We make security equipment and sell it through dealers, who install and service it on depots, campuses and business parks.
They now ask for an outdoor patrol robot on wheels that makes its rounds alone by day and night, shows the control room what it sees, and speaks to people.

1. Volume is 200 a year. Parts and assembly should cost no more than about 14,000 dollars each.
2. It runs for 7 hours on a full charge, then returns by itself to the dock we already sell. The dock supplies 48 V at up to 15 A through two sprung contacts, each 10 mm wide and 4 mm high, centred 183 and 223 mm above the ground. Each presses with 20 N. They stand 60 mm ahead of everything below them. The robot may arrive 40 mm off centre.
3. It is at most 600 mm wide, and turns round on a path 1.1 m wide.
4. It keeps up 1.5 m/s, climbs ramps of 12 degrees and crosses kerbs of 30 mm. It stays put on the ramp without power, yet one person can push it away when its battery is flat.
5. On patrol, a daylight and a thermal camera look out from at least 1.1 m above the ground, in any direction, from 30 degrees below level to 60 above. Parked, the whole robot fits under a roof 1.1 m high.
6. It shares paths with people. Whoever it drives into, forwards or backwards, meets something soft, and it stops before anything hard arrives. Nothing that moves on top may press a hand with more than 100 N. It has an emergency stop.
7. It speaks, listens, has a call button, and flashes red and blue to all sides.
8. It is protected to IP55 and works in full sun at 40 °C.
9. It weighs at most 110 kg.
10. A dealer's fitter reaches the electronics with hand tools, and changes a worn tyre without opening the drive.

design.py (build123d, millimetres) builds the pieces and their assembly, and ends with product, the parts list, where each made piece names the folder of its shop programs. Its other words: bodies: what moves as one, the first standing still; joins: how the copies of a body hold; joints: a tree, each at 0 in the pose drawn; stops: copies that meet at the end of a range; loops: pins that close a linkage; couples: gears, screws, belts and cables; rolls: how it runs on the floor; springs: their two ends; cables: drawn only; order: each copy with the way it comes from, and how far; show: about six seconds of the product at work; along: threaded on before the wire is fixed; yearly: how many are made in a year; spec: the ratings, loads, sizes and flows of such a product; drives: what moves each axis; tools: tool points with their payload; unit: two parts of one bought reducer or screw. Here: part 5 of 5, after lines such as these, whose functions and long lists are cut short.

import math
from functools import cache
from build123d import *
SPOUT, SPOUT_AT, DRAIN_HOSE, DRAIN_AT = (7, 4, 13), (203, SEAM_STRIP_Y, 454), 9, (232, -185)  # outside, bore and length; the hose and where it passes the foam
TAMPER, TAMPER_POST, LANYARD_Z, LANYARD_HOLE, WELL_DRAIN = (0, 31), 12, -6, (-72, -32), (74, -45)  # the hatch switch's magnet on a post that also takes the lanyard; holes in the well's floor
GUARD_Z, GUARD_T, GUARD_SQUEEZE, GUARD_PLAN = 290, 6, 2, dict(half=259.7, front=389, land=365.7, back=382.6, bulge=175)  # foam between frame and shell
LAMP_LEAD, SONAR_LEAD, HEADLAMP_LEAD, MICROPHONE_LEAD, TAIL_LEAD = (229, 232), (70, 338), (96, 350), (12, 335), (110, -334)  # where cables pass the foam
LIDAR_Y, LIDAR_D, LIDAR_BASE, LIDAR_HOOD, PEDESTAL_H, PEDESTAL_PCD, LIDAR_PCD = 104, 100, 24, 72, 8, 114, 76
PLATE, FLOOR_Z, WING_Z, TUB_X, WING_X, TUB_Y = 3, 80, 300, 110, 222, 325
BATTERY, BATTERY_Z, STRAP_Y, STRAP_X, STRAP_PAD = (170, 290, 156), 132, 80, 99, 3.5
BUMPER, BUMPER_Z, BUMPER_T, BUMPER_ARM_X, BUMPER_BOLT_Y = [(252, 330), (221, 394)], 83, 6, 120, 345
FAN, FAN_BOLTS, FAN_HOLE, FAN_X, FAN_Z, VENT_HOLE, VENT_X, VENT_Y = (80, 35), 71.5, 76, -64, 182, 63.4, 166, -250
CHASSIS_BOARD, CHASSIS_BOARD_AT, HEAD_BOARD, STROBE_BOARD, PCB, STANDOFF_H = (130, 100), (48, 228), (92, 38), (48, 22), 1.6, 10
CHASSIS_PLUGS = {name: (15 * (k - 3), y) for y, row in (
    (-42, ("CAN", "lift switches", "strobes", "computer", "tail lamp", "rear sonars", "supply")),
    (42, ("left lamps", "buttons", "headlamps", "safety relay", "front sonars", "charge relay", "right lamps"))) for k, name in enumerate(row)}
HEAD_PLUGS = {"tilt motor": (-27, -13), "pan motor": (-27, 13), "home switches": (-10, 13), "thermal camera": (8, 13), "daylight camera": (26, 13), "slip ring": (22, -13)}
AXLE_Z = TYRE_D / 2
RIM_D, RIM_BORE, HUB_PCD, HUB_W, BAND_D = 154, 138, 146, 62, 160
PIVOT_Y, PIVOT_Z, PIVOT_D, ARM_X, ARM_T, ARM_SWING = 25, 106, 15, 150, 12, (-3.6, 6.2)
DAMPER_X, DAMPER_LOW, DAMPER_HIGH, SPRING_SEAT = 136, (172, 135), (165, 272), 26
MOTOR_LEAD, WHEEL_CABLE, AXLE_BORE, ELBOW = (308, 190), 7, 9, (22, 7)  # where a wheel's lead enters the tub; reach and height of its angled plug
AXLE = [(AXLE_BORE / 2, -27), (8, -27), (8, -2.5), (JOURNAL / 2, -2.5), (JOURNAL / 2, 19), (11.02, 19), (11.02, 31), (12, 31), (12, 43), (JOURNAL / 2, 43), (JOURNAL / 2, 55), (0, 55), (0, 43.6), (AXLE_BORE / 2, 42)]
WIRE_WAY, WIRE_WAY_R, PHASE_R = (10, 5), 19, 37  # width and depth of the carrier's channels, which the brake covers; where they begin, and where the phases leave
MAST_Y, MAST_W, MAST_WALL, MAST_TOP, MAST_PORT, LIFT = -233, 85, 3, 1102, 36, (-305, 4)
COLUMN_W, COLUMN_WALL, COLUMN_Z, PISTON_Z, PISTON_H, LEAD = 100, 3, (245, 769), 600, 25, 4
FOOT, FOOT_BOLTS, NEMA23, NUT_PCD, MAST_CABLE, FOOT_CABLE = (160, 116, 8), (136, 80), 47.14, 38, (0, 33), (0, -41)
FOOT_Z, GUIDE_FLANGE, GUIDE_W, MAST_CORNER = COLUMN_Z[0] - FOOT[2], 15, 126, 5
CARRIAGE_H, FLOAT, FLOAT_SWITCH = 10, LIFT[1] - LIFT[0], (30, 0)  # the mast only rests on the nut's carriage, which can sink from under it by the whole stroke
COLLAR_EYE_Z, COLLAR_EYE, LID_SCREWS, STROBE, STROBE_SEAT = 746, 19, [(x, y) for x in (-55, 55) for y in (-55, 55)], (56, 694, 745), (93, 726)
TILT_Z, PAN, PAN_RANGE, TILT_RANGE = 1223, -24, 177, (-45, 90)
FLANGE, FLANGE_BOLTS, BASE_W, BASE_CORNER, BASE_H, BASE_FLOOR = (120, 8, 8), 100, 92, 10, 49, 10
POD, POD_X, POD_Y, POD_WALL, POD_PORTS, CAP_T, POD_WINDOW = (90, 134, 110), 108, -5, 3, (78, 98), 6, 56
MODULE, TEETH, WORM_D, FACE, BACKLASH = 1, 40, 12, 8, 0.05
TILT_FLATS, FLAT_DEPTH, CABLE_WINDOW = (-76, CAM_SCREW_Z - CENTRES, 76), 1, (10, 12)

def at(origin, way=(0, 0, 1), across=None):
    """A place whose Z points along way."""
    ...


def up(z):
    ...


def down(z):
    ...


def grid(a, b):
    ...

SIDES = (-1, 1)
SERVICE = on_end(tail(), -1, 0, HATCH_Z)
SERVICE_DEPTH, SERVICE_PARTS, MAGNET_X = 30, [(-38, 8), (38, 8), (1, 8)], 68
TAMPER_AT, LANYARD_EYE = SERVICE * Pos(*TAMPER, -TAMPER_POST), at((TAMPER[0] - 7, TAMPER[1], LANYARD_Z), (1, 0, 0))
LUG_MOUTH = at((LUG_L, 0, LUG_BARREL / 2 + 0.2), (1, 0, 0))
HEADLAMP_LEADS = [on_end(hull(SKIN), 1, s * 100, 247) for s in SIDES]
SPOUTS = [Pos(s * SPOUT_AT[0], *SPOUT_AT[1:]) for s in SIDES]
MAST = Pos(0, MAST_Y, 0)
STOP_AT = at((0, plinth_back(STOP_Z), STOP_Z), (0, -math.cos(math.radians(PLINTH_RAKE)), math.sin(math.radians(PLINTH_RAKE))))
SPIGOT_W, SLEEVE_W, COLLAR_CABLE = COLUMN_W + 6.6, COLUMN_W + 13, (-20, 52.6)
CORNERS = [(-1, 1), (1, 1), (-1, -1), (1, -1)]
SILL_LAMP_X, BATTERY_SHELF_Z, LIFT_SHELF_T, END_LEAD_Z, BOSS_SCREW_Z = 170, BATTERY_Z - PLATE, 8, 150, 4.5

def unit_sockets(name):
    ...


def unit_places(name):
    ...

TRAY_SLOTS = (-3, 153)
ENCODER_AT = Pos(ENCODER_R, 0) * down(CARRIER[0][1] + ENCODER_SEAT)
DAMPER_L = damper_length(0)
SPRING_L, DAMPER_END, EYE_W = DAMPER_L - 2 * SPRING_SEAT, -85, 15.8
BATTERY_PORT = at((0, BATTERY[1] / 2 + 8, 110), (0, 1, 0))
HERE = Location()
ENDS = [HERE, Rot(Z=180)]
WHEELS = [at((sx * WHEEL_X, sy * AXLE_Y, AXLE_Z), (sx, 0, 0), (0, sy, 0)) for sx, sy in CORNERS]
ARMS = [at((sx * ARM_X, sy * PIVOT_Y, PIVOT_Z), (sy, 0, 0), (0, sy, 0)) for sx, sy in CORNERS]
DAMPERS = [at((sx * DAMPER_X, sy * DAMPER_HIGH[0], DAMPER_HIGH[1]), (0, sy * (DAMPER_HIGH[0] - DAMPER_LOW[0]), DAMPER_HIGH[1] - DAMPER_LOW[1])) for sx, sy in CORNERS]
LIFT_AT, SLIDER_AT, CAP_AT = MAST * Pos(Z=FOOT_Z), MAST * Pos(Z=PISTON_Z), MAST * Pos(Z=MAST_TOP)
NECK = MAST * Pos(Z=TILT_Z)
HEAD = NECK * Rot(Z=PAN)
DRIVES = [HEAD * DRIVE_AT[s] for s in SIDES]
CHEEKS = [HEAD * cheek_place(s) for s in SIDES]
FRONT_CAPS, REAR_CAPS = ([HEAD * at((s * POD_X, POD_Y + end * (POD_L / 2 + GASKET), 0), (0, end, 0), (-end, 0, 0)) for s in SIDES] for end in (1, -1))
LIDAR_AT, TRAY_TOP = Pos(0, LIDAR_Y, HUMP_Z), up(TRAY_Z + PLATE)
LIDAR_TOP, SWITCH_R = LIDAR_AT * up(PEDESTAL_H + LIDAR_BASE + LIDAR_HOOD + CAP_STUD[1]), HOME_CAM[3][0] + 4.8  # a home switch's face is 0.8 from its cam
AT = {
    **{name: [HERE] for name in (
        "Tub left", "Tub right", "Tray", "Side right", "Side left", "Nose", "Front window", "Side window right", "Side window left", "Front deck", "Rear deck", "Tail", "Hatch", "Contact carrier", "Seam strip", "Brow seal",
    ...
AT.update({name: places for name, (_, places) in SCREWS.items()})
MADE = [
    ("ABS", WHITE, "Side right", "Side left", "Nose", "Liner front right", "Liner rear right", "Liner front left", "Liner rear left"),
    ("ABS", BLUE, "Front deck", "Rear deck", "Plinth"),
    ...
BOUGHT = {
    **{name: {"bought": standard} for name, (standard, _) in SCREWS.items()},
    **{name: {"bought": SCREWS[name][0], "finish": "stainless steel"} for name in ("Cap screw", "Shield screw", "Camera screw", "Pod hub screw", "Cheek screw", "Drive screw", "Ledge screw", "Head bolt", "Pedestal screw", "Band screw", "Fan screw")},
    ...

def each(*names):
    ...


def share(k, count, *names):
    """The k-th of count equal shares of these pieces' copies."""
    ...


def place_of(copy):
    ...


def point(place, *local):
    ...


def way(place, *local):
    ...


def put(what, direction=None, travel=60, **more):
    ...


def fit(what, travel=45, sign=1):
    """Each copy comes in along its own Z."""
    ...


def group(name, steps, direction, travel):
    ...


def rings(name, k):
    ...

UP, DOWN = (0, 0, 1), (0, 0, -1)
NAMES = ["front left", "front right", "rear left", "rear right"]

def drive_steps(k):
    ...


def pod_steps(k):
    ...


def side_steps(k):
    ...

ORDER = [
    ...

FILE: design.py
    *group("nose", [
        put("Nose-1"), put("Front window-1", (0, -1, 0), 100), put(each("Headlamp right", "Headlamp left"), (0, 1, 0)), put(each("Diffuser right", "Diffuser left"), (0, 1, 0)),
        *fit(each("Sonar")[:2] + each("Dome camera", "Microphone")), put(each("Nose bracket", "Chin bracket"), (0, -1, 0)), put(each("Bracket nut")[4:] + share(0, 2, "Wing bracket nut"), UP, 10),
        put("Nose guard-1", (0, -1, 0), 100), put("Brow seal-1", UP),
    ], (0, 1, 0), 120), *fit(each("Nose bracket screw")),
    *[step for n in (1, 2) for step in group(f"end bracket {n}", [put(f"End bracket-{n}"), *fit(f"Wing bracket nut-{n + 2}", 10)], UP, 40)], *fit(each("End bracket screw")),
    *group("tail", [
        put("Tail-1"), *fit(each("Sonar")[2:]), put("Contact carrier-1", (0, 1, 0)), put(each("Charging strip"), (0, -1, 0)), *fit(each("Strip screw", "Cable lug")), *fit(each("Terminal screw")),
        *group("service box", [put("Service box-1"), *fit(each("Box magnet", "Main switch", "Charge socket", "Brake release")), *fit(each("Panel nut")[:3] + each("Socket cap", "Hatch switch"))], (0, 1, 0), 80),
        put(each("Tail bracket"), (0, 1, 0)), put(each("Bracket nut")[2:4], UP, 10), put("Tail guard-1", (0, 1, 0), 80),
    ], (0, -1, 0), 120), *fit(each("Tail screw")), *fit(each("Sill screw")[2:]),
    *side_steps(0), *side_steps(1),
    *[step for k, end in enumerate(ENDS) for step in group(("front", "rear")[k] + " bumper", [put(f"Bumper plate-{k + 1}"), put(f"Switch edge-{k + 1}", way(end, 0, 1, 0)), put(share(k, 2, "Bumper buffer"), UP)], way(end, 0, 1, 0), 100)], *fit(each("Bumper screw")),
    *group("rear deck", [
        put("Plinth-1"), *fit(each("Rear sign", "Front sign")), *group("stop", [put("Stop cup-1"), *fit("Stop button-1"), *fit("Panel nut-4", 25)], way(STOP_AT), 30),
        put("Rear deck-1", DOWN), put(each("Shoulder strip left", "Shoulder strip right", "Lip guard"), DOWN, 140), *fit("Tail lamp-1"),
        *group("gutter", [put("Seam gutter-1"), put(each("Seam strip", "Seam pad"), UP)], DOWN, 180),
    ], UP, 800),
    *group("collar", [
        put("Collar-1"), *fit(each("Strobe board")), *fit(each("Strobe screw")),
        *[{"put": [nut], "path": [way(place_of(nut), 0, 0, 6), [0, 0, 70]]} for nut in each("Strobe nut")], *[put(lens, way(place_of(lens), 1, 0, 0)) for lens in each("Red lens", "Blue lens")],
    ], UP, 440), *group("top guide", [put("Top guide-1"), *fit(each("Guide glide")), *fit(each("Guide plunger"), sign=-1)], UP, 400), *fit(each("Collar spacer"), 70), *fit(each("Guide screw", "Collar screw"), 70), *fit(each("Collar camera")),
    *[{"put": [nut], "path": [way(place_of(nut), 0, 0, 23), [0, 0, 70]]} for nut in each("Camera nut")],
    put("Wiper-1", UP, 340), *group("lid", [put("Collar lid-1"), put("Lid gasket-1", DOWN)], UP, 340), *fit(each("Lid screw")),
    put("Mast cap-1", UP), *fit(each("Mast cap screw")),
    *group("head", [
        put("Head housing-1"),
        *group("pan cartridge", [
            put("Pan spindle-1"), put(["Slip ring-1", "Slip ring rotor-1"], DOWN), put(rings("Pan", 1), UP, 80), put("Pan hub-1", UP, 80), put(rings("Pan", 2), UP),
            put("Home cam-2", UP), *fit("Cam set screw-2"), put("Tolerance ring-2", UP), put("Worm wheel-2", UP), put("Circlip-2", UP),
        ], DOWN, 60), *fit(each("Pan hub screw")), put("Home switch-2", way(HEAD, 1, 0, 0), 70),
        *group("base", [put("Head base-1"), put("Pan seal-1", UP), put("Base O-ring-1", DOWN)], DOWN, 60), *fit(each("Spindle screw")),
        *fit(each("Cheek dowel")),
        *group("left cheek", [
            put("Cheek left-1"), put(rings("Tilt", 1), way(CHEEKS[1])), *fit(["Home switch-1", *each("Tilt stop pin")[:2]]),
            *group("tilt shaft", [
                put("Tilt shaft-1"), *[put(name + "-1", way(CHEEKS[0]), 80) for name in ("Circlip", "Tolerance ring", "Worm wheel", "Home cam")], *fit(["Cam set screw-1", "Tilt stop pin-3"]), *fit("Shaft bush-1", 10),
            ], way(CHEEKS[1]), 60), *group("ledge", [put("Tilt ledge-1"), *drive_steps(0)], UP, 70), *fit(each("Ledge screw")),
        ], way(CHEEKS[0]), 150), *fit(share(0, 2, "Cheek screw")),
        *group("right cheek", [
            put("Cheek right-1"), put(rings("Tilt", 2), way(CHEEKS[0])), *drive_steps(1), *fit(each("Board post")), *fit("Head board-1"), *fit(each("Head board screw")),
        ], way(CHEEKS[1]), 90), *fit(share(1, 2, "Cheek screw")),
        *pod_steps(0), *pod_steps(1),
    ], UP, 40), *fit(each("Head bolt")),
    *[{"put": [nut], "path": [[0, 0, 11], [x, y, 0]]} for nut, (x, y) in zip(each("Head nut"), grid(2 * FLANGE[0], 2 * FLANGE[0]))],
    *group("front deck", [put("Front deck-1"), *fit(each("Call button", "Power button")), *fit(each("Call button nut", "Power button nut"))], UP, 140),  # the service cover: it pulls off its pads once the lidar, which its dowel puts back in line, is unscrewed
    *group("lidar", [put("Lidar pedestal-1"), put(each("Lidar dowel", "Lidar O-ring"), UP), put(["Lidar-1", "Lidar hood-1"], UP), *fit(each("Lidar screw", "Cap stud")), put("Pedestal O-ring-1", DOWN)], UP, 40), *fit(each("Pedestal screw")), put("Lidar cap-1", UP),
    *group("hatch", [put("Hatch-1"), *fit(each("Hatch magnet"), 20, -1)], way(SERVICE), 40),
]


def joined(how, *pairs):
    """Joins each copy of the first piece of a pair to its share of the second's."""
    lists = [[each(side) if isinstance(side, str) else side for side in pair] for pair in pairs]
    return [[a, hosts[k * len(hosts) // len(parts)], how] for parts, hosts in lists for k, a in enumerate(parts)]


SIDE_PANELS = ["Side left-1", "Side right-1"]
JOINS = [
    *joined("weld", *[(name, half) for name in ("End plate", "Sill bar", "Battery shelf", "Lift shelf", "Damper bar") for half in ("Tub left", "Tub right")], ("Tub right", "Tub left"),
            ("Pivot boss", 2 * each("Tub left", "Tub right")), ("Arm boss", "Swing arm"), ("Column", "Lift foot")),  # MIG on steel, TIG on aluminium
    *joined("press", ("Bumper nut", "End plate"), ("Bracket nut", each("Sill bracket", "Tail bracket", "Chin bracket")), ("Standoff", "Tray"), ("Bush", "Arm boss"), ("Stator carrier", "Axle"),
            ("Wing bracket nut", each("Nose bracket", "End bracket")), ("Fan nut", "End plate"), ("Left tub nut", "Tub left"), ("Right tub nut", "Tub right"), ("Tray nut", "Tray"), ("Stand nut", "Lidar stand"), ("Shelf nut", "Battery shelf"),
            (each("Wheel bearing outer")[::2], "Inner cover"), (each("Wheel bearing outer")[1::2], "Outer cover"), ("Axle seal", "Inner cover"),
            ("Screw bearing outer", "Motor bell"), ("Pan bearing outer", "Pan hub"), ("Pan seal", "Head base"), ("Tilt bearing outer", each("Cheek left", "Cheek right")), ("Tilt seal", "Tilt shaft"),
            ("Socket cap", "Charge socket"), ("Axle plug", "Axle"), ("Window bush", "Axle"), ("Shaft bush", "Tilt shaft"), ("Bump stop", "Damper rod"), ("Cheek dowel", "Head housing"), ("Lidar dowel", "Lidar pedestal"),
            ("Tilt stop pin", ["Cheek left-1", "Cheek left-1", "Home cam-1"]), ("Tolerance ring", each("Tilt shaft", "Pan spindle")), ("Worm wheel", "Tolerance ring")),
    *joined("press", ("Screw bearing inner", "Lead screw")),  # a push fit, set against its shoulder by the nut
    *joined("glue", ("Stator", "Stator carrier"), ("Worm bearing outer", "Worm post"), ("Worm bearing inner", "Worm"), ("Pan bearing inner", "Pan spindle"), ("Tilt bearing inner", "Tilt shaft")),  # retaining compound
    *joined("glue", ("Side guard", SIDE_PANELS), (each("Nose guard", "Brow seal"), "Front window"), ("Tail guard", "Tail"), (each("Shoulder strip left", "Shoulder strip right", "Lip guard"), "Rear deck"), ("Lid gasket", "Collar lid"),
            (each("Seam strip", "Seam pad"), "Seam gutter"), ("Seam pad", "Front deck"),
            ("Battery pad", "Battery strap"), ("Shield pad", each("Pod left", "Pod right")), ("Stop strip", "Mast"), ("Deck pad", "Deck bracket"), ("Deck pad", 2 * each("Front deck", "Front deck", "Rear deck"))),  # adhesive tape
    *joined("glue", ("Magnet ring", "Rim"), ("Tyre", "Tyre band"), ("Encoder disc", "Inner cover"), ("Encoder head", "Stator carrier"), ("Front window", "Nose"), (each("Side window left", "Side window right"), SIDE_PANELS),
            (each("Liner front left", "Liner rear left", "Liner front right", "Liner rear right"), SIDE_PANELS), ("Side bracket", SIDE_PANELS), ("Side lamp", SIDE_PANELS), ("Nose bracket", "Front window"), ("Deck bracket", each("Side window left", "Side window right")),
            ("Sill bracket", SIDE_PANELS), ("Tail bracket", "Tail"), ("Chin bracket", "Nose"), ("Sonar", ["Nose-1", "Tail-1"]), ("Microphone", "Nose"),
            (each("Dome camera", "Headlamp right", "Headlamp left", "Diffuser right", "Diffuser left"), "Front window"), (each("Service box", "Contact carrier"), "Tail"), (each("Box magnet", "Hatch switch"), "Service box"), ("Hatch magnet", "Hatch"),
            (each("Tail lamp", "Plinth", "Seam gutter"), "Rear deck"), ("Sill lamp", "Sill bar"), ("Switch edge", "Bumper plate"), ("Bumper buffer", "Switch edge"), ("Cap stud", "Lidar hood"),
            (each("Rear sign", "Front sign"), "Plinth"), ("Stop cup", "Rear sign"), (each("Red lens", "Blue lens"), "Collar"), ("Lift switch", "Column"), ("Slip ring", "Pan spindle"),
            ("Home switch", ["Cheek left-1", "Pan hub-1"]), ("Germanium window", "Thermal cap"), ("Glass window", "Daylight cap")),
]

BODIES = {"frame": ["Tub left-1"], "hatch": each("Hatch", "Hatch magnet")}
JOINTS = [{"name": "hatch", "type": "slide", "on": "frame", "moves": "hatch", "at": point(SERVICE), "axis": way(SERVICE), "range": [0, 40], "loose": True}]  # it sticks by two pairs of magnets and is tipped out
STOPS, LOOPS, SPRINGS = [], [], []
for k, (name, (sx, sy)) in enumerate(zip(NAMES, CORNERS)):
    arm, wheel, damper, rod = (f"{name} {part}" for part in ("arm", "wheel", "damper", "rod"))
    BODIES[arm] = share(k, 4, "Swing arm", "Arm boss", "Bush", "Lower eye screw", "Axle", "Axle spacer", "Axle nut", "Axle plug", "Window bush", "Key", "Stator carrier", "Stator", "Brake", "Brake screw", "Encoder head", "Encoder screw", "Wheel bearing inner")
    BODIES[wheel] = share(k, 4, "Rim", "Tyre", "Tyre band", "Band screw", "Brake shim", "Bearing shim", "Inner cover", "Outer cover", "Magnet ring", "Armature", "Armature screw", "Encoder disc", "Axle seal", "Hub O-ring", "Wheel bearing outer", "Inner hub screw", "Outer hub screw")
    BODIES[damper], BODIES[rod] = share(k, 4, "Damper", "Spring collar"), share(k, 4, "Damper rod", "Bump stop")
    JOINTS += [
        {"name": arm, "type": "hinge", "on": "frame", "moves": arm, "at": point(ARMS[k]), "axis": [sy, 0, 0], "range": list(ARM_SWING)},
        {"name": wheel, "type": "hinge", "on": arm, "moves": wheel, "at": point(WHEELS[k], 0, 0, HUB_W / 2), "axis": [-1, 0, 0]},
        {"name": damper, "type": "hinge", "on": "frame", "moves": damper, "at": point(DAMPERS[k]), "axis": [sy, 0, 0]},
        {"name": rod, "type": "slide", "on": damper, "moves": rod, "at": point(DAMPERS[k], 0, 0, DAMPER_END), "axis": way(DAMPERS[k])},
    ]
    LOOPS.append({"between": [rod, arm], "at": point(DAMPERS[k], 0, 0, -DAMPER_L), "axis": [1, 0, 0]})
    STOPS += [{"joint": arm, "at": end, "between": share(k, 4, stop, "Damper")} for end, stop in zip(ARM_SWING, ("Damper rod", "Bump stop"))]
    SPRINGS.append({"copy": f"Spring-{k + 1}", "from": [damper, point(DAMPERS[k], 0, 0, -SPRING_SEAT)], "to": [rod, point(DAMPERS[k], 0, 0, SPRING_SEAT - DAMPER_L)]})

ON_SHAFT = ("Worm wheel", "Tolerance ring", "Circlip", "Home cam", "Cam set screw")
BODIES.update({
    "lift screw": each("Lead screw", "Screw bearing inner", "Screw spacer", "Lock nut", "Coupling", "Coupling screw", "Lift rotor"),
    "carriage": each("Nut carriage", "Lead nut", "Nut screw"),
    "mast": each("Mast", "Mast slider", "Slider magnet", "Stop strip", "Slider glide", "Slider plunger", "Float switch", "Slider screw", "Base O-ring", "Mast cap", "Mast cap screw", "Head base", "Head bolt", "Head nut", "Pan seal", "Pan spindle", "Spindle screw", "Slip ring", "Pan bearing inner")
    + share(1, 2, *ON_SHAFT),
    "head": each("Head housing", "Pan hub", "Pan hub screw", "Pan bearing outer", "Slip ring rotor", "Cheek left", "Cheek right", "Cheek dowel", "Cheek screw", "Tilt bearing outer", "Motor plate", "Head motor", "Head motor screw",
                 "Worm post", "Worm bearing outer", "Drive screw", "Tilt ledge", "Ledge screw", "Home switch", "Board post", "Head board", "Head board screw", "Mesh shim") + each("Tilt stop pin")[:2],
    "cameras": each("Tilt shaft", "Shaft bush", "Tilt bearing inner", "Tilt seal", "Pod left", "Pod right", "Pod hub", "Pod O-ring", "Shaft O-ring", "Pod breather", "Pod hub screw", "Pod set screw", "Thermal cap", "Daylight cap", "Rear cap", "Pod gasket", "Cap screw", "Germanium window", "Glass window",
                    "Pod lamp", "Pod lamp nut", "Thermal camera", "Daylight camera", "Camera screw", "Sun shield", "Shield pad", "Shield spacer", "Shield screw") + share(0, 2, *ON_SHAFT) + ["Tilt stop pin-3"],
    **{name: share(k, 2, "Worm", "Worm screw", "Head rotor", "Worm bearing inner") for k, name in enumerate(("tilt worm", "pan worm"))},
})
JOINTS += [
    {"name": "lift", "type": "slide", "on": "frame", "moves": "carriage", "at": point(SLIDER_AT), "axis": [0, 0, 1], "range": list(LIFT)},
    {"name": "mast float", "type": "slide", "on": "carriage", "moves": "mast", "at": point(SLIDER_AT), "axis": [0, 0, 1], "range": [0, FLOAT], "after": {"lift": LIFT[0]}, "holds_by": "hand"},  # only a hand under the flange keeps it off the carriage
    {"name": "lift screw", "type": "hinge", "on": "frame", "moves": "lift screw", "at": point(LIFT_AT), "axis": [0, 0, 1]},
    {"name": "pan", "type": "hinge", "on": "mast", "moves": "head", "at": point(NECK, 0, 0, -70), "axis": [0, 0, 1], "range": [-PAN_RANGE - PAN, PAN_RANGE - PAN]},
    {"name": "tilt", "type": "hinge", "on": "head", "moves": "cameras", "at": point(HEAD), "axis": way(HEAD, 1, 0, 0), "range": list(TILT_RANGE)},
    *[{"name": name, "type": "hinge", "on": "head", "moves": name, "at": point(drive), "axis": way(drive)} for name, drive in zip(("tilt worm", "pan worm"), DRIVES)],
]
STOPS += [{"joint": "lift", "at": LIFT[0], "between": ["Nut carriage-1", "Stop post-1"]}, {"joint": "lift", "at": LIFT[1], "between": ["Stop strip-1", "Top guide-1"]},
          {"joint": "mast float", "at": 0, "between": ["Mast slider-1", "Nut carriage-1"]}, {"joint": "mast float", "at": FLOAT, "between": ["Stop strip-1", "Top guide-1"]}]


def to(**move):
    return move


def lead(d, finish, *route, frame=HERE, bend=3):
    """A cable between two places that face out of their sockets, with its corners rounded to bend diameters.
    Between them stand corners (a place, or a move from the last corner), straight lengths out of either end, and the body that carries what follows."""
    body, corners, end = "frame", [], route[-1]
    for step in route[:-1]:
        if isinstance(step, str):
            body = step
        elif isinstance(step, dict):
            corners.append((body, Vector([step.get(axis, was) for axis, was in zip("xyz", corners[-1][1])])))
        elif isinstance(step, Location):
            start = start if corners else step
            corners.append((body, step.position))
        else:
            corners.append((body, ((start if len(corners) == 1 else end) * up(step)).position))
    seen = Plane(end).to_local_coords(corners[-1][1])
    if math.hypot(seen.X, seen.Y) > 1:
        corners.append((body, (end * up(seen.Z)).position))
    bodies, points = zip(*corners, (body, end.position))
    legs = [b - a for a, b in zip(points, points[1:])]
    reach = [0, *[bend * d * math.tan(math.radians(a.get_angle(b)) / 2) for a, b in zip(legs, legs[1:])], 0]
    room = [min(1, (leg.length - 0.2) / (a + b + 1e-9)) for leg, a, b in zip(legs, reach, reach[1:])]
    reach = [r * min(a, b) for r, a, b in zip(reach, [1] + room, room + [1])]
    through = [(bodies[k + n], points[k + n] + leg.normalized() * (reach[k], -reach[k + 1])[n], leg.normalized()) for k, leg in enumerate(legs) for n in (0, 1)]
    return {"d": d, "finish": finish, "through": [[name, point(frame, *p), way(frame, *along)] for name, p, along in through]}


def sockets(name, k=0):
    """A unit's sockets, from rear to front and from left to right."""
    return sorted((unit_places(name)[k] * socket for socket in unit_sockets(name)), key=lambda p: (round(p.position.Y), p.position.X))


def plug(name, pair=0):
    return AT["Chassis board"][0] * Pos(*CHASSIS_PLUGS[name], PCB) * Pos(2.5 * pair, 0)


def head_plug(name, pair=0):
    return HEAD.inverse() * AT["Head board"][0] * Pos(*HEAD_PLUGS[name], PCB) * Pos(2 * pair, 0)


def back_of(copy, deep=0, x=0, y=0):
    return place_of(copy) * Pos(x, y) * down(-deep)


def coil(z, turns, start):
    return [MAST * Rot(Z=start + 45 * k) * Pos(COIL_R, 0, z + 0.8 * k) for k in range(round(8 * turns) + 1)]


PLUS, MINUS, MOTOR, DATA, SAFETY = "#c0281e plastic", "black rubber", "#d8701c plastic", "#6d7278 plastic", "#d8b820 plastic"
FUSE, BUS, CHARGER, GUARD, COMPUTER, ROUTER, V24, V12, AMPLIFIER, DIODE, BRANCH, BUFFER = map(sockets, (
    "Fuse block", "Contactor", "Charge relay", "Safety relay", "Computer", "Router", "Converter 24 V", "Converter 12 V", "Amplifier", "Charge diode", "Branch fuses", "Brake battery"))
SERVOS = [sockets("Wheel drive", k) for k in range(2)]
POLES = [at((s * 40, BATTERY[1] / 2 + 8, BATTERY_Z + 110), (0, 1, 0)) for s in SIDES]
LOW_RUN, HIGH_RUN, FRONT_GAP, REAR_GAP, COIL_R = 408, 422, 312, -308, 38


def wheel_leads(k):
    (sx, sy), arm, wheel, servo = CORNERS[k], NAMES[k] + " arm", WHEELS[k], SERVOS[k % 2]
    down_to_grommet = [to(y=TRAY_SLOTS[0]), to(z=MOTOR_LEAD[1]), to(x=sx * STRAP_X, y=STRAP_Y), to(x=sx * 85, y=MOTOR_LEAD[0])] if sy > 0 else [to(x=sx * 85, y=-MOTOR_LEAD[0]), to(z=MOTOR_LEAD[1])]
    spout = AT["Axle plug"][k] * at((ELBOW[0], 0, ELBOW[1]), (1, 0, 0))
    core = lambda d, x, y, *route: lead(d, MOTOR, arm, Pos(x, y, AXLE[0][1]), to(z=37.5 - y), to(y=16), *route, frame=wheel)
    return [
        lead(WHEEL_CABLE, MOTOR, servo[7 if sy > 0 else 0], to(z=368), *down_to_grommet, to(x=sx * 138), to(z=135), to(x=spout.position.X, y=sy * 285, z=AXLE_Z), arm, 20, spout),
        *[core(2.2, 2.2 * n, 0.7, to(y=23, z=28.3), to(y=PHASE_R), to(z=19.6), at((2.2 * n, 48, 19.6), (0, -1, 0))) for n in (-1, 0, 1)],  # phases
        core(1.8, 1, -1.5, to(y=21, z=36), at((1, 26, 36), (0, -1, 0))),  # brake
        core(2, -1, -1.5, to(x=14, y=15, z=34), to(x=17, y=0), to(x=24, z=28.5), ENCODER_AT * down(0)),  # encoder
    ]


def lamp_leads(k):
    s, fore, aft = SIDES[k], f"Side lamp-{2 * k + 1}", f"Side lamp-{2 * k + 2}"
    return [
        lead(3, MINUS, back_of(fore, 0, 0, 1.6), 24, to(x=s * LAMP_LEAD[0], y=LAMP_LEAD[1]), to(z=345), to(x=s * 205, y=292), to(x=s * 130, z=358), plug(("left lamps", "right lamps")[k])),
        lead(3, MINUS, back_of(fore, 0, 0, -1.6), 16, to(y=0, x=s * 254), 16, back_of(aft, 0, 0, 1.6)),
        lead(3, MINUS, back_of(aft, 0, 0, -1.6), 16, to(y=-70, x=s * 250, z=225), to(y=0, z=110), back_of(f"Sill lamp-{k + 1}")),
    ]


def stop_lead(x):
    """From the stop button's plug down behind the column."""
    return MAST * STOP_AT * at((x, -math.sqrt(11 ** 2 - x ** 2), -8), (0, -1, 0)), 12, to(y=-287, z=505)


def mast_run():
    """From the branch fuses up through the slider."""
    return (to(z=HIGH_RUN + 14), to(x=-67, y=-150), to(y=REAR_GAP), to(z=190), to(x=0, y=MAST_Y + FOOT_CABLE[1]), to(z=FOOT_Z + 26), *coil(FOOT_Z + 27, 1.375, -45),
            "mast", *coil(PISTON_Z - 33, 1.875, 90), MAST * Pos(*MAST_CABLE, PISTON_Z - 20))


def strobe_link(k):
    board = lambda n, x: back_of(f"Strobe board-{n + 1}", 0, x)
    return lead(3, MINUS, board(k, 2), 12, MAST * Rot(Z=90 * k + 135) * Pos(81, 28, STROBE_SEAT[1]), MAST * Rot(Z=90 * k + 225) * Pos(81, -28, STROBE_SEAT[1]), 12, board(k + 1, -2))


def camera_lead(k):
    """A collar camera's own coax: up the slot beside the column, and round the sleeve."""
    lane = (3, 2, 1, 0)[k]
    x, z = COLLAR_CABLE[0] - 1 + 2 * lane, 700 + 3 * lane
    corners = [MAST * Pos(*spot, z) for spot in ([(62, 62), (62, 0)], [(0, 62)], [(-62, 62), (-62, 0)], [(-62, 62), (-62, -62), (0, -62)])[k]]
    return lead(1.8, DATA, COMPUTER[2 + lane], to(z=HIGH_RUN), to(x=x, y=MAST_Y + COLLAR_CABLE[1]), to(z=z), to(y=MAST_Y + 62), *corners, to(z=COLLAR_EYE_Z), back_of(f"Collar camera-{k + 1}", 24))


# Rails
#   48 V, 40 A: battery, 40 A fuse, main switch, bus terminals of the contactor; 6 mm2. A 10 A fuse feeds the converters from it.
#   Charge, 15 A, over the 20 A fuse: tail strips and hand socket, each by a diode of its own that keeps it dead, then the charge relay. The board opens the relay to end a charge; without power it is closed, so that the dock revives a flat battery.
#   48 V switched, 35 A: from the contactor to both wheel drives and on to the branch fuses; 2 x 4 mm2. A 5 A fuse feeds the lift motor; 0.75 mm2.
#   24 V, 8 A: left converter, to the computer, the amplifier, both fans, the brake battery's charger and the safety relay, which feeds the contactor's coil and the drives' brake supply (1.3 A).
#   12 V, 10 A: right converter, to the chassis board (lamps, sonars, strobes), the router (dome camera, by PoE) and three 2 A branch fuses: lidar, head cameras (0.8 A) and head motors (1 A).
#   5 V and 3.3 V: made on each drive and board, for encoders and logic.
# Loads and inputs
#   CAN: chassis board, left drive, right drive, lift motor; 120 ohms at each end.
#   Battery: its BMS counts the charge, and gives the computer state of charge, current and temperature over RS-485; the robot goes home at 15 %. Hatch switch: the computer's alarm input.
#   Wheel motors (15 A peak), their 24 V brakes and their encoders, which also commutate: the drive of that side, by one cable of 3 x 1.5 + 6 x 0.2 mm2 through the hollow axle.
#   Brake release: brake battery, the stop button's third contact, the key switch behind the hatch, all four brakes; it works with the main battery flat or off, and only while the key is held and the stop button is out.
#   The key's break contacts go to the safety relay, which drops the contactor and reports the stop, so that the robot cannot drive on released brakes.
#   Lift motor (4 A) and its encoder: its own driver, capped at 265 N mm, with power from the branch fuses and CAN from the right wheel drive. Both lift switches: chassis board.
#   The screw only pushes the mast up, and nothing ties the mast to the carriage. Mast and head sink by their weight, 87 N less 44 of drag, stop on whatever is under them, and can be lifted off it.
#   Float switch: by the mast cable, the branch fuses' terminals and two cores of the lift's lead to its lowering-enable input. When the mast lags the carriage by 1 mm, or a wire breaks, the lift stops and goes back up.
#   Pan and tilt motors (1 A) and both home switches: head board, fed by the coiled mast cable and the slip ring, and commanded by the daylight camera over RS-485.
#   Head cameras: head board, through the hollow tilt shaft. Collar cameras (a coax each, with their supply), microphone and amplifier: computer. Sonars (RS-485), lamps, strobes and buttons: chassis board.
#   Stop button: two contacts to the safety relay, which drops the contactor, the brake supply and the head motors' supply; all seven drives stop and the brakes close.
#   Switch edges: safety relay, which bars travel toward the pressed edge at the drives' safe direction inputs, so that the robot can back off. Lidar and sonars slow it to 0.2 m/s before an edge can touch.
CABLES = [
    lead(6, PLUS, POLES[0], 40, to(x=-80), to(y=TRAY_SLOTS[1]), to(z=366), to(x=-125, y=195), FUSE[1]),
    lead(6, PLUS, FUSE[0], to(z=392), to(x=-100, y=175), to(y=-215), to(z=322), to(y=-292), 21, back_of("Main switch-1", 34, 0, -5)),
    lead(6, PLUS, back_of("Main switch-1", 34, 0, 5), 21, to(x=-103), to(y=-200), to(z=252), to(y=215), BUS[0]),
    lead(6, MINUS, POLES[1], 35, BUS[3]),
    *[lead(7, PLUS, BUS[1 + k], to(z=215), to(x=s * 103, y=195), to(y=TRAY_SLOTS[0]), to(z=388), SERVOS[k][6]) for k, s in enumerate(SIDES)],
    lead(7, PLUS, SERVOS[1][1], to(z=384), BRANCH[1]),
    lead(5, PLUS, BRANCH[0], to(z=358), to(y=-160), to(x=70, y=-200), to(y=REAR_GAP), to(z=115), MAST * at((28.5, 0, 115), (1, 0, 0))),
    lead(4, PLUS, V12[3], to(z=366), BRANCH[7]),
    lead(3, PLUS, BRANCH[6], to(z=HIGH_RUN + 20), to(x=8, y=LIDAR_Y), LIDAR_AT * Pos(8, 0) * down(PEDESTAL_H)),
    lead(5, DATA, ROUTER[3], to(z=LOW_RUN - 8), to(x=95, y=170), to(y=-10), BRANCH[4]),
    lead(3, PLUS, V24[4], to(z=378), BUFFER[1]),
    lead(3, PLUS, *stop_lead(-4), to(z=HIGH_RUN + 6), to(x=-100), to(y=-150), BUFFER[0]),
    lead(3, PLUS, *stop_lead(4), to(z=390), to(x=-4, y=-298, z=360), 22, back_of("Brake release-1", 26, -4, -3)),
    lead(3, SAFETY, back_of("Brake release-1", 26, -4, 3), 14, to(x=-20, z=380), to(x=-94, y=-290, z=HIGH_RUN), to(y=254), to(x=30, y=FRONT_GAP + 6, z=392), to(z=280), to(x=36, y=294, z=230), GUARD[6]),
    *[lead(3, PLUS, back_of("Brake release-1", 26, 4, 3 * s), 14, to(z=400 + 2 * s), to(x=s * 57), to(y=-120), SERVOS[k][5]) for k, s in enumerate(SIDES)],
    lead(4, MINUS, V24[5], to(z=LOW_RUN - 6), to(x=-106, y=0), to(y=FRONT_GAP - 8), to(x=FAN_X - 14), to(z=FAN_Z + 30), 14, back_of("Fan-1", 0, -3)),  # sheathed, 2 x 0.5 mm2
    lead(4, MINUS, back_of("Fan-1", 0, 3), 60, to(x=-98, y=200, z=210), to(y=-296), to(x=30), 14, back_of("Fan-2")),
    *[lead(4, SAFETY, GUARD[2 + s], to(z=228 + 4 * s), to(x=s * 92, y=185), to(y=TRAY_SLOTS[0] + 5), to(z=296), to(x=s * 80, z=310), to(z=378), SERVOS[k][4]) for k, s in enumerate(SIDES)],
    lead(4, SAFETY, GUARD[8], to(z=240), to(y=FRONT_GAP + 6, z=280), to(z=LOW_RUN - 8), to(x=129, y=200), BRANCH[5]),
    lead(5, PLUS, BUS[4], to(z=240), to(y=FRONT_GAP, z=280), to(z=384), to(x=-120, y=240), FUSE[3]),
    lead(5, PLUS, FUSE[2], to(z=LOW_RUN), to(x=-88, y=190), to(y=-20), V24[6]),
    lead(5, PLUS, V24[0], to(z=396), V12[0]),
    *[lead(4, finish, lug * LUG_MOUTH, 13, to(y=-356 + 4 * s), to(x=6, z=END_LEAD_Z + 4 * s), to(y=-296), to(x=62 + 3 * s), to(y=-200), to(x=98, y=-160, z=170 + 4 * s), to(y=165), end)
      for finish, lug, s, end in zip((MINUS, PLUS), AT["Cable lug"], SIDES, (CHARGER[1], DIODE[0]))],
    lead(4, PLUS, DIODE[2], to(z=140), CHARGER[0]),
    lead(6, PLUS, back_of("Charge socket-1", 26), 26, to(x=100), to(y=-200), to(z=250), to(y=170), DIODE[1]),
    lead(5, PLUS, CHARGER[3], to(z=230), to(x=-10, y=FRONT_GAP, z=280), to(z=374), to(x=-120, y=270), FUSE[5]),
    lead(5, PLUS, FUSE[4], to(z=366), to(x=-130, y=FRONT_GAP), to(x=-45), to(z=280), to(y=298, z=230), BUS[6]),
    lead(4, PLUS, V24[3], to(z=LOW_RUN), to(x=-81, y=-40), to(y=90), COMPUTER[0]),
    lead(4, PLUS, V24[2], to(z=LOW_RUN), to(x=-74, y=-50), to(y=160), AMPLIFIER[1]),
    lead(4, PLUS, V24[1], to(z=LOW_RUN), to(x=-67, y=-60), to(y=240), to(x=21, y=FRONT_GAP), to(z=280), to(y=294, z=240), GUARD[5]),
    lead(5, PLUS, V12[2], to(z=LOW_RUN), to(x=88, y=-30), to(y=140), plug("supply")),
    lead(4, PLUS, V12[1], to(z=LOW_RUN), to(x=81, y=-50), to(y=150), ROUTER[2]),
    *[cable for k in range(4) for cable in wheel_leads(k)],

    lead(3, SAFETY, *stop_lead(0), to(z=HIGH_RUN), to(x=-88), to(y=250), to(x=40, y=FRONT_GAP + 6), to(z=280), to(x=50, y=294, z=230), GUARD[7]),

    lead(3, SAFETY, at((0, 402, FLOOR_Z - BUMPER_T - 1.8), (0, -1, 0)), 14, to(y=370, z=FLOOR_Z - 11), to(y=BUMPER_BOLT_Y), to(z=END_LEAD_Z), to(y=FRONT_GAP), to(z=180), GUARD[0]),
    lead(3, SAFETY, at((0, -402, FLOOR_Z - BUMPER_T - 1.8), (0, 1, 0)), 14, to(y=-370, z=FLOOR_Z - 11), to(y=-BUMPER_BOLT_Y), to(z=END_LEAD_Z), to(y=-296), to(x=-55), to(y=-200), to(x=-98, y=-160, z=170), to(y=175), GUARD[2]),
    lead(3, SAFETY, GUARD[4], to(z=184), BUS[7]),
    lead(3, DATA, plug("safety relay"), to(z=352), to(x=79, y=FRONT_GAP), to(z=280), to(y=294, z=240), GUARD[9]),
    lead(3, DATA, plug("charge relay"), to(z=352), to(x=88, y=FRONT_GAP), to(z=285), to(x=48, y=223, z=230), CHARGER[4]),

    lead(4, DATA, plug("CAN"), to(z=LOW_RUN - 10), to(x=0, y=150), to(y=-20), SERVOS[0][3]),
    lead(4, DATA, SERVOS[0][2], to(z=364), SERVOS[1][2]),
    lead(4, DATA, SERVOS[1][3], to(z=392), to(x=77, y=-170), to(y=REAR_GAP), to(z=130), MAST * at((28.5, 0, 130), (1, 0, 0))),
    lead(4, DATA, AT["Battery"][0] * BATTERY_PORT, 28, to(z=290), to(x=36, y=TRAY_SLOTS[1], z=298), to(z=398), COMPUTER[7]),
    lead(2.5, DATA, AT["Hatch switch"][0] * up(4), 14, to(x=30, z=390), to(x=61, y=-300, z=LOW_RUN), to(y=90), COMPUTER[8]),
    lead(5, DATA, COMPUTER[1], to(z=392), ROUTER[0]),
    lead(4, DATA, COMPUTER[9], to(z=392), plug("computer")),
    lead(3, DATA, COMPUTER[10], to(z=386), to(x=95, y=175), AMPLIFIER[2]),
    lead(3, MINUS, AMPLIFIER[0], to(z=345), to(x=181, y=170), to(y=60), AT["Speaker"][1] * up(28)),
    lead(3, MINUS, AMPLIFIER[3], to(z=380), to(x=-130, y=166), to(x=-181, y=140, z=345), to(y=60), AT["Speaker"][0] * up(28)),
    lead(5, DATA, LIDAR_AT * down(PEDESTAL_H), to(z=436), ROUTER[1]),
    lead(4, DATA, back_of("Dome camera-1", 14), 24, to(z=375), ROUTER[4]),
    lead(2.5, DATA, AT["Microphone"][0] * up(6), 30, to(x=MICROPHONE_LEAD[0], y=MICROPHONE_LEAD[1]), to(z=385), to(x=16, y=290), COMPUTER[6]),
    lead(2.5, DATA, back_of("Call button-1", 24), 40, plug("buttons", -1)),
    lead(2.5, DATA, back_of("Power button-1", 24), 18, plug("buttons", 1)),
    *[lead(3, DATA, back_of(f"Sonar-{k + 1}", 22), 14, to(x=s * SONAR_LEAD[0], y=SONAR_LEAD[1], z=260), to(z=366 + 3 * s), plug("front sonars", s)) for k, s in enumerate(SIDES)],
    lead(3, DATA, back_of("Sonar-3", 22), 14, to(z=250), to(x=130), 14, back_of("Sonar-4", 22, 0, 3)),
    lead(3, DATA, back_of("Sonar-4", 22, 0, -3), 22, to(x=TAIL_LEAD[0], y=TAIL_LEAD[1], z=270), to(z=385), to(x=74, y=-290, z=LOW_RUN), to(y=150), plug("rear sonars")),
    *[lead(3, MINUS, place * down(0), to(x=s * HEADLAMP_LEAD[0], y=HEADLAMP_LEAD[1]), to(z=342 + 2 * s), to(x=s * 50, y=FRONT_GAP), plug("headlamps", s)) for s, place in zip(SIDES, HEADLAMP_LEADS)],
    lead(3, MINUS, back_of("Tail lamp-1"), 55, to(x=67, y=-300, z=LOW_RUN), to(y=150), plug("tail lamp")),
    *lamp_leads(0), *lamp_leads(1),
    *[lead(2, DATA, place_of(f"Lift switch-{k + 1}") * at((0, 6 * s, 2), (0, s, 0)), to(z=HIGH_RUN + 3 * s), to(x=-78 + 3 * s, y=-180), to(y=140), plug("lift switches", s)) for k, s in enumerate(SIDES)],

    *[camera_lead(k) for k in range(4)],
    lead(3, MINUS, plug("strobes"), to(z=HIGH_RUN + 6), to(x=COLLAR_CABLE[0] - 4, y=60), to(y=MAST_Y + COLLAR_CABLE[1]), to(z=700), to(y=MAST_Y + 66, z=712), MAST * Rot(Z=135) * Pos(81, -24, STROBE_SEAT[1]), 12, back_of("Strobe board-1", 0, -2)),
    *[strobe_link(k) for k in range(3)],
    lead(5, MINUS, BRANCH[2], *mast_run(), to(z=MAST_TOP - 140), to(y=MAST_Y, z=MAST_TOP - 60), NECK * down(-100), bend=4),
    lead(2, SAFETY, BRANCH[3], *mast_run(), to(z=PISTON_Z + 85), AT["Float switch"][0] * up(30), bend=10),  # two cores of the mast cable

    lead(3, MINUS, "head", up(-72), to(z=-15.5), to(y=34), to(x=12, z=10), to(z=40), 16, head_plug("slip ring"), frame=HEAD),
    lead(2, MOTOR, "head", head_plug("tilt motor"), 18, at((-4.85, -45, 36), (1, 0, 0)) * up(12), at((-4.85, -45, 36), (1, 0, 0)), frame=HEAD),
    lead(2, MOTOR, "head", head_plug("pan motor"), 16, at((26, -45, -4.85)) * up(12), at((26, -45, -4.85)), frame=HEAD),
    lead(1.5, DATA, "head", head_plug("home switches", -1), 30, to(x=-38, y=0, z=44), at((-38, 0, SWITCH_R + 4)), frame=HEAD),
    lead(1.5, DATA, "head", head_plug("home switches", 1), 12, to(y=42, z=20), to(z=-42), to(x=0), at((0, 27, -42), (0, 1, 0)), frame=HEAD),
    *[lead(2.5, DATA, "head", head_plug(name), 26 + 3 * s, to(x=CABLE_WINDOW[0] + 2 * s, y=44, z=8), to(y=26, z=0), "cameras", to(y=0), to(x=s * 72), 8, at((s * (POD_X - 24), 0, 0), (-s, 0, 0)), frame=HEAD)
      for s, name in zip(SIDES, ("thermal camera", "daylight camera"))],
    lead(3, MINUS, "cameras", HEAD.inverse() * back_of("Pod lamp-1", 14), 30, at((POD_X, 5, 28)), frame=HEAD),

    *[lead(DRAIN_HOSE, MINUS, spout * down(0), 25, to(x=s * DRAIN_AT[0], y=DRAIN_AT[1], z=325), at((s * DRAIN_AT[0], DRAIN_AT[1], GUARD_Z - 2))) for s, spout in zip(SIDES, SPOUTS)],  # the gutter's drain hoses, into the rear arches
    lead(1.2, "stainless steel", Pos(*LANYARD_HOLE, -SERVICE_DEPTH), 15, to(x=14), "hatch", 21, LANYARD_EYE, frame=SERVICE),  # the hatch's lanyard: coated wire rope, with a crimped stop at each end
]
product = {
    "name": "Outdoor security patrol robot",
    "yearly": 200,
    "pieces": {
        **{name: {"folder": name.lower().replace(" ", "_"), "material": material, "finish": finish} for material, finish, *names in MADE for name in names},
        **{name: {"folder": "strobe_lens", "material": "PC", "finish": finish} for name, finish in (("Red lens", "#d03a1c plastic"), ("Blue lens", "#2448e0 plastic"))},
        **BOUGHT,
    },
    "bodies": BODIES,
    "joins": JOINS,
    "joints": JOINTS,
    "stops": STOPS,
    "loops": LOOPS,
    "springs": SPRINGS,
    "couples": [
        {"follows": "lift screw", "drive": "lift", "ratio": -360 / LEAD, "between": ["Lead screw-1", "Lead nut-1"], "unit": True},
        {"follows": "tilt worm", "drive": "tilt", "ratio": TEETH, "between": ["Worm-1", "Worm wheel-1"]},
        {"follows": "pan worm", "drive": "pan", "ratio": TEETH, "between": ["Worm-2", "Worm wheel-2"]},
    ],
    "drives": [
        *[{"joint": name + " wheel", "by": share(k, 4, "Stator", "Magnet ring"), "rated": 10, "peak": 28, "speed": 1120, "brake": True} for k, name in enumerate(NAMES)],
        {"joint": "lift", "by": ["Lift motor-1", "Lift rotor-1"], "rated": 400, "peak": 600, "speed": 25},
        {"joint": "tilt", "by": ["Head motor-1", "Head rotor-1"], "rated": 2, "peak": 2.8, "speed": 40},
        {"joint": "pan", "by": ["Head motor-2", "Head rotor-2"], "rated": 2, "peak": 2.8, "speed": 60},
    ],
    "tools": [{"on": "Daylight camera-1", "at": point(FRONT_CAPS[1]), "payload_kg": 0}],  # it carries no load but its own cameras
    "rolls": {"along": [0, 1, 0], "wheels": [[name + " wheel", f"Tyre-{k + 1}"] for k, name in enumerate(NAMES)]},  # it also turns on the spot, by running the two sides against each other
    "cables": CABLES,
    "order": ORDER,
    "show": [
        {"move": {"lift": LIFT[0], "pan": -PAN}, "seconds": 1},
        {"light": True, "seconds": 0.2},
        {"move": {"roll": 700}, "seconds": 1.5},
        {"move": {"lift": 0}, "seconds": 1},
        {"move": {"pan": 120, "tilt": 45}, "seconds": 1.2},
        {"move": {"pan": -80, "tilt": -30}, "seconds": 1.3},
        {"move": {"roll": 0, "pan": 0, "tilt": 0}, "seconds": 1.3},
    ],
    "spec": {
        "grams": 97000,
        "size": [558, 848, 1288], "volts": 48, "watts": 160, "run_hours": 7,
        "ip": 55,
    },
}
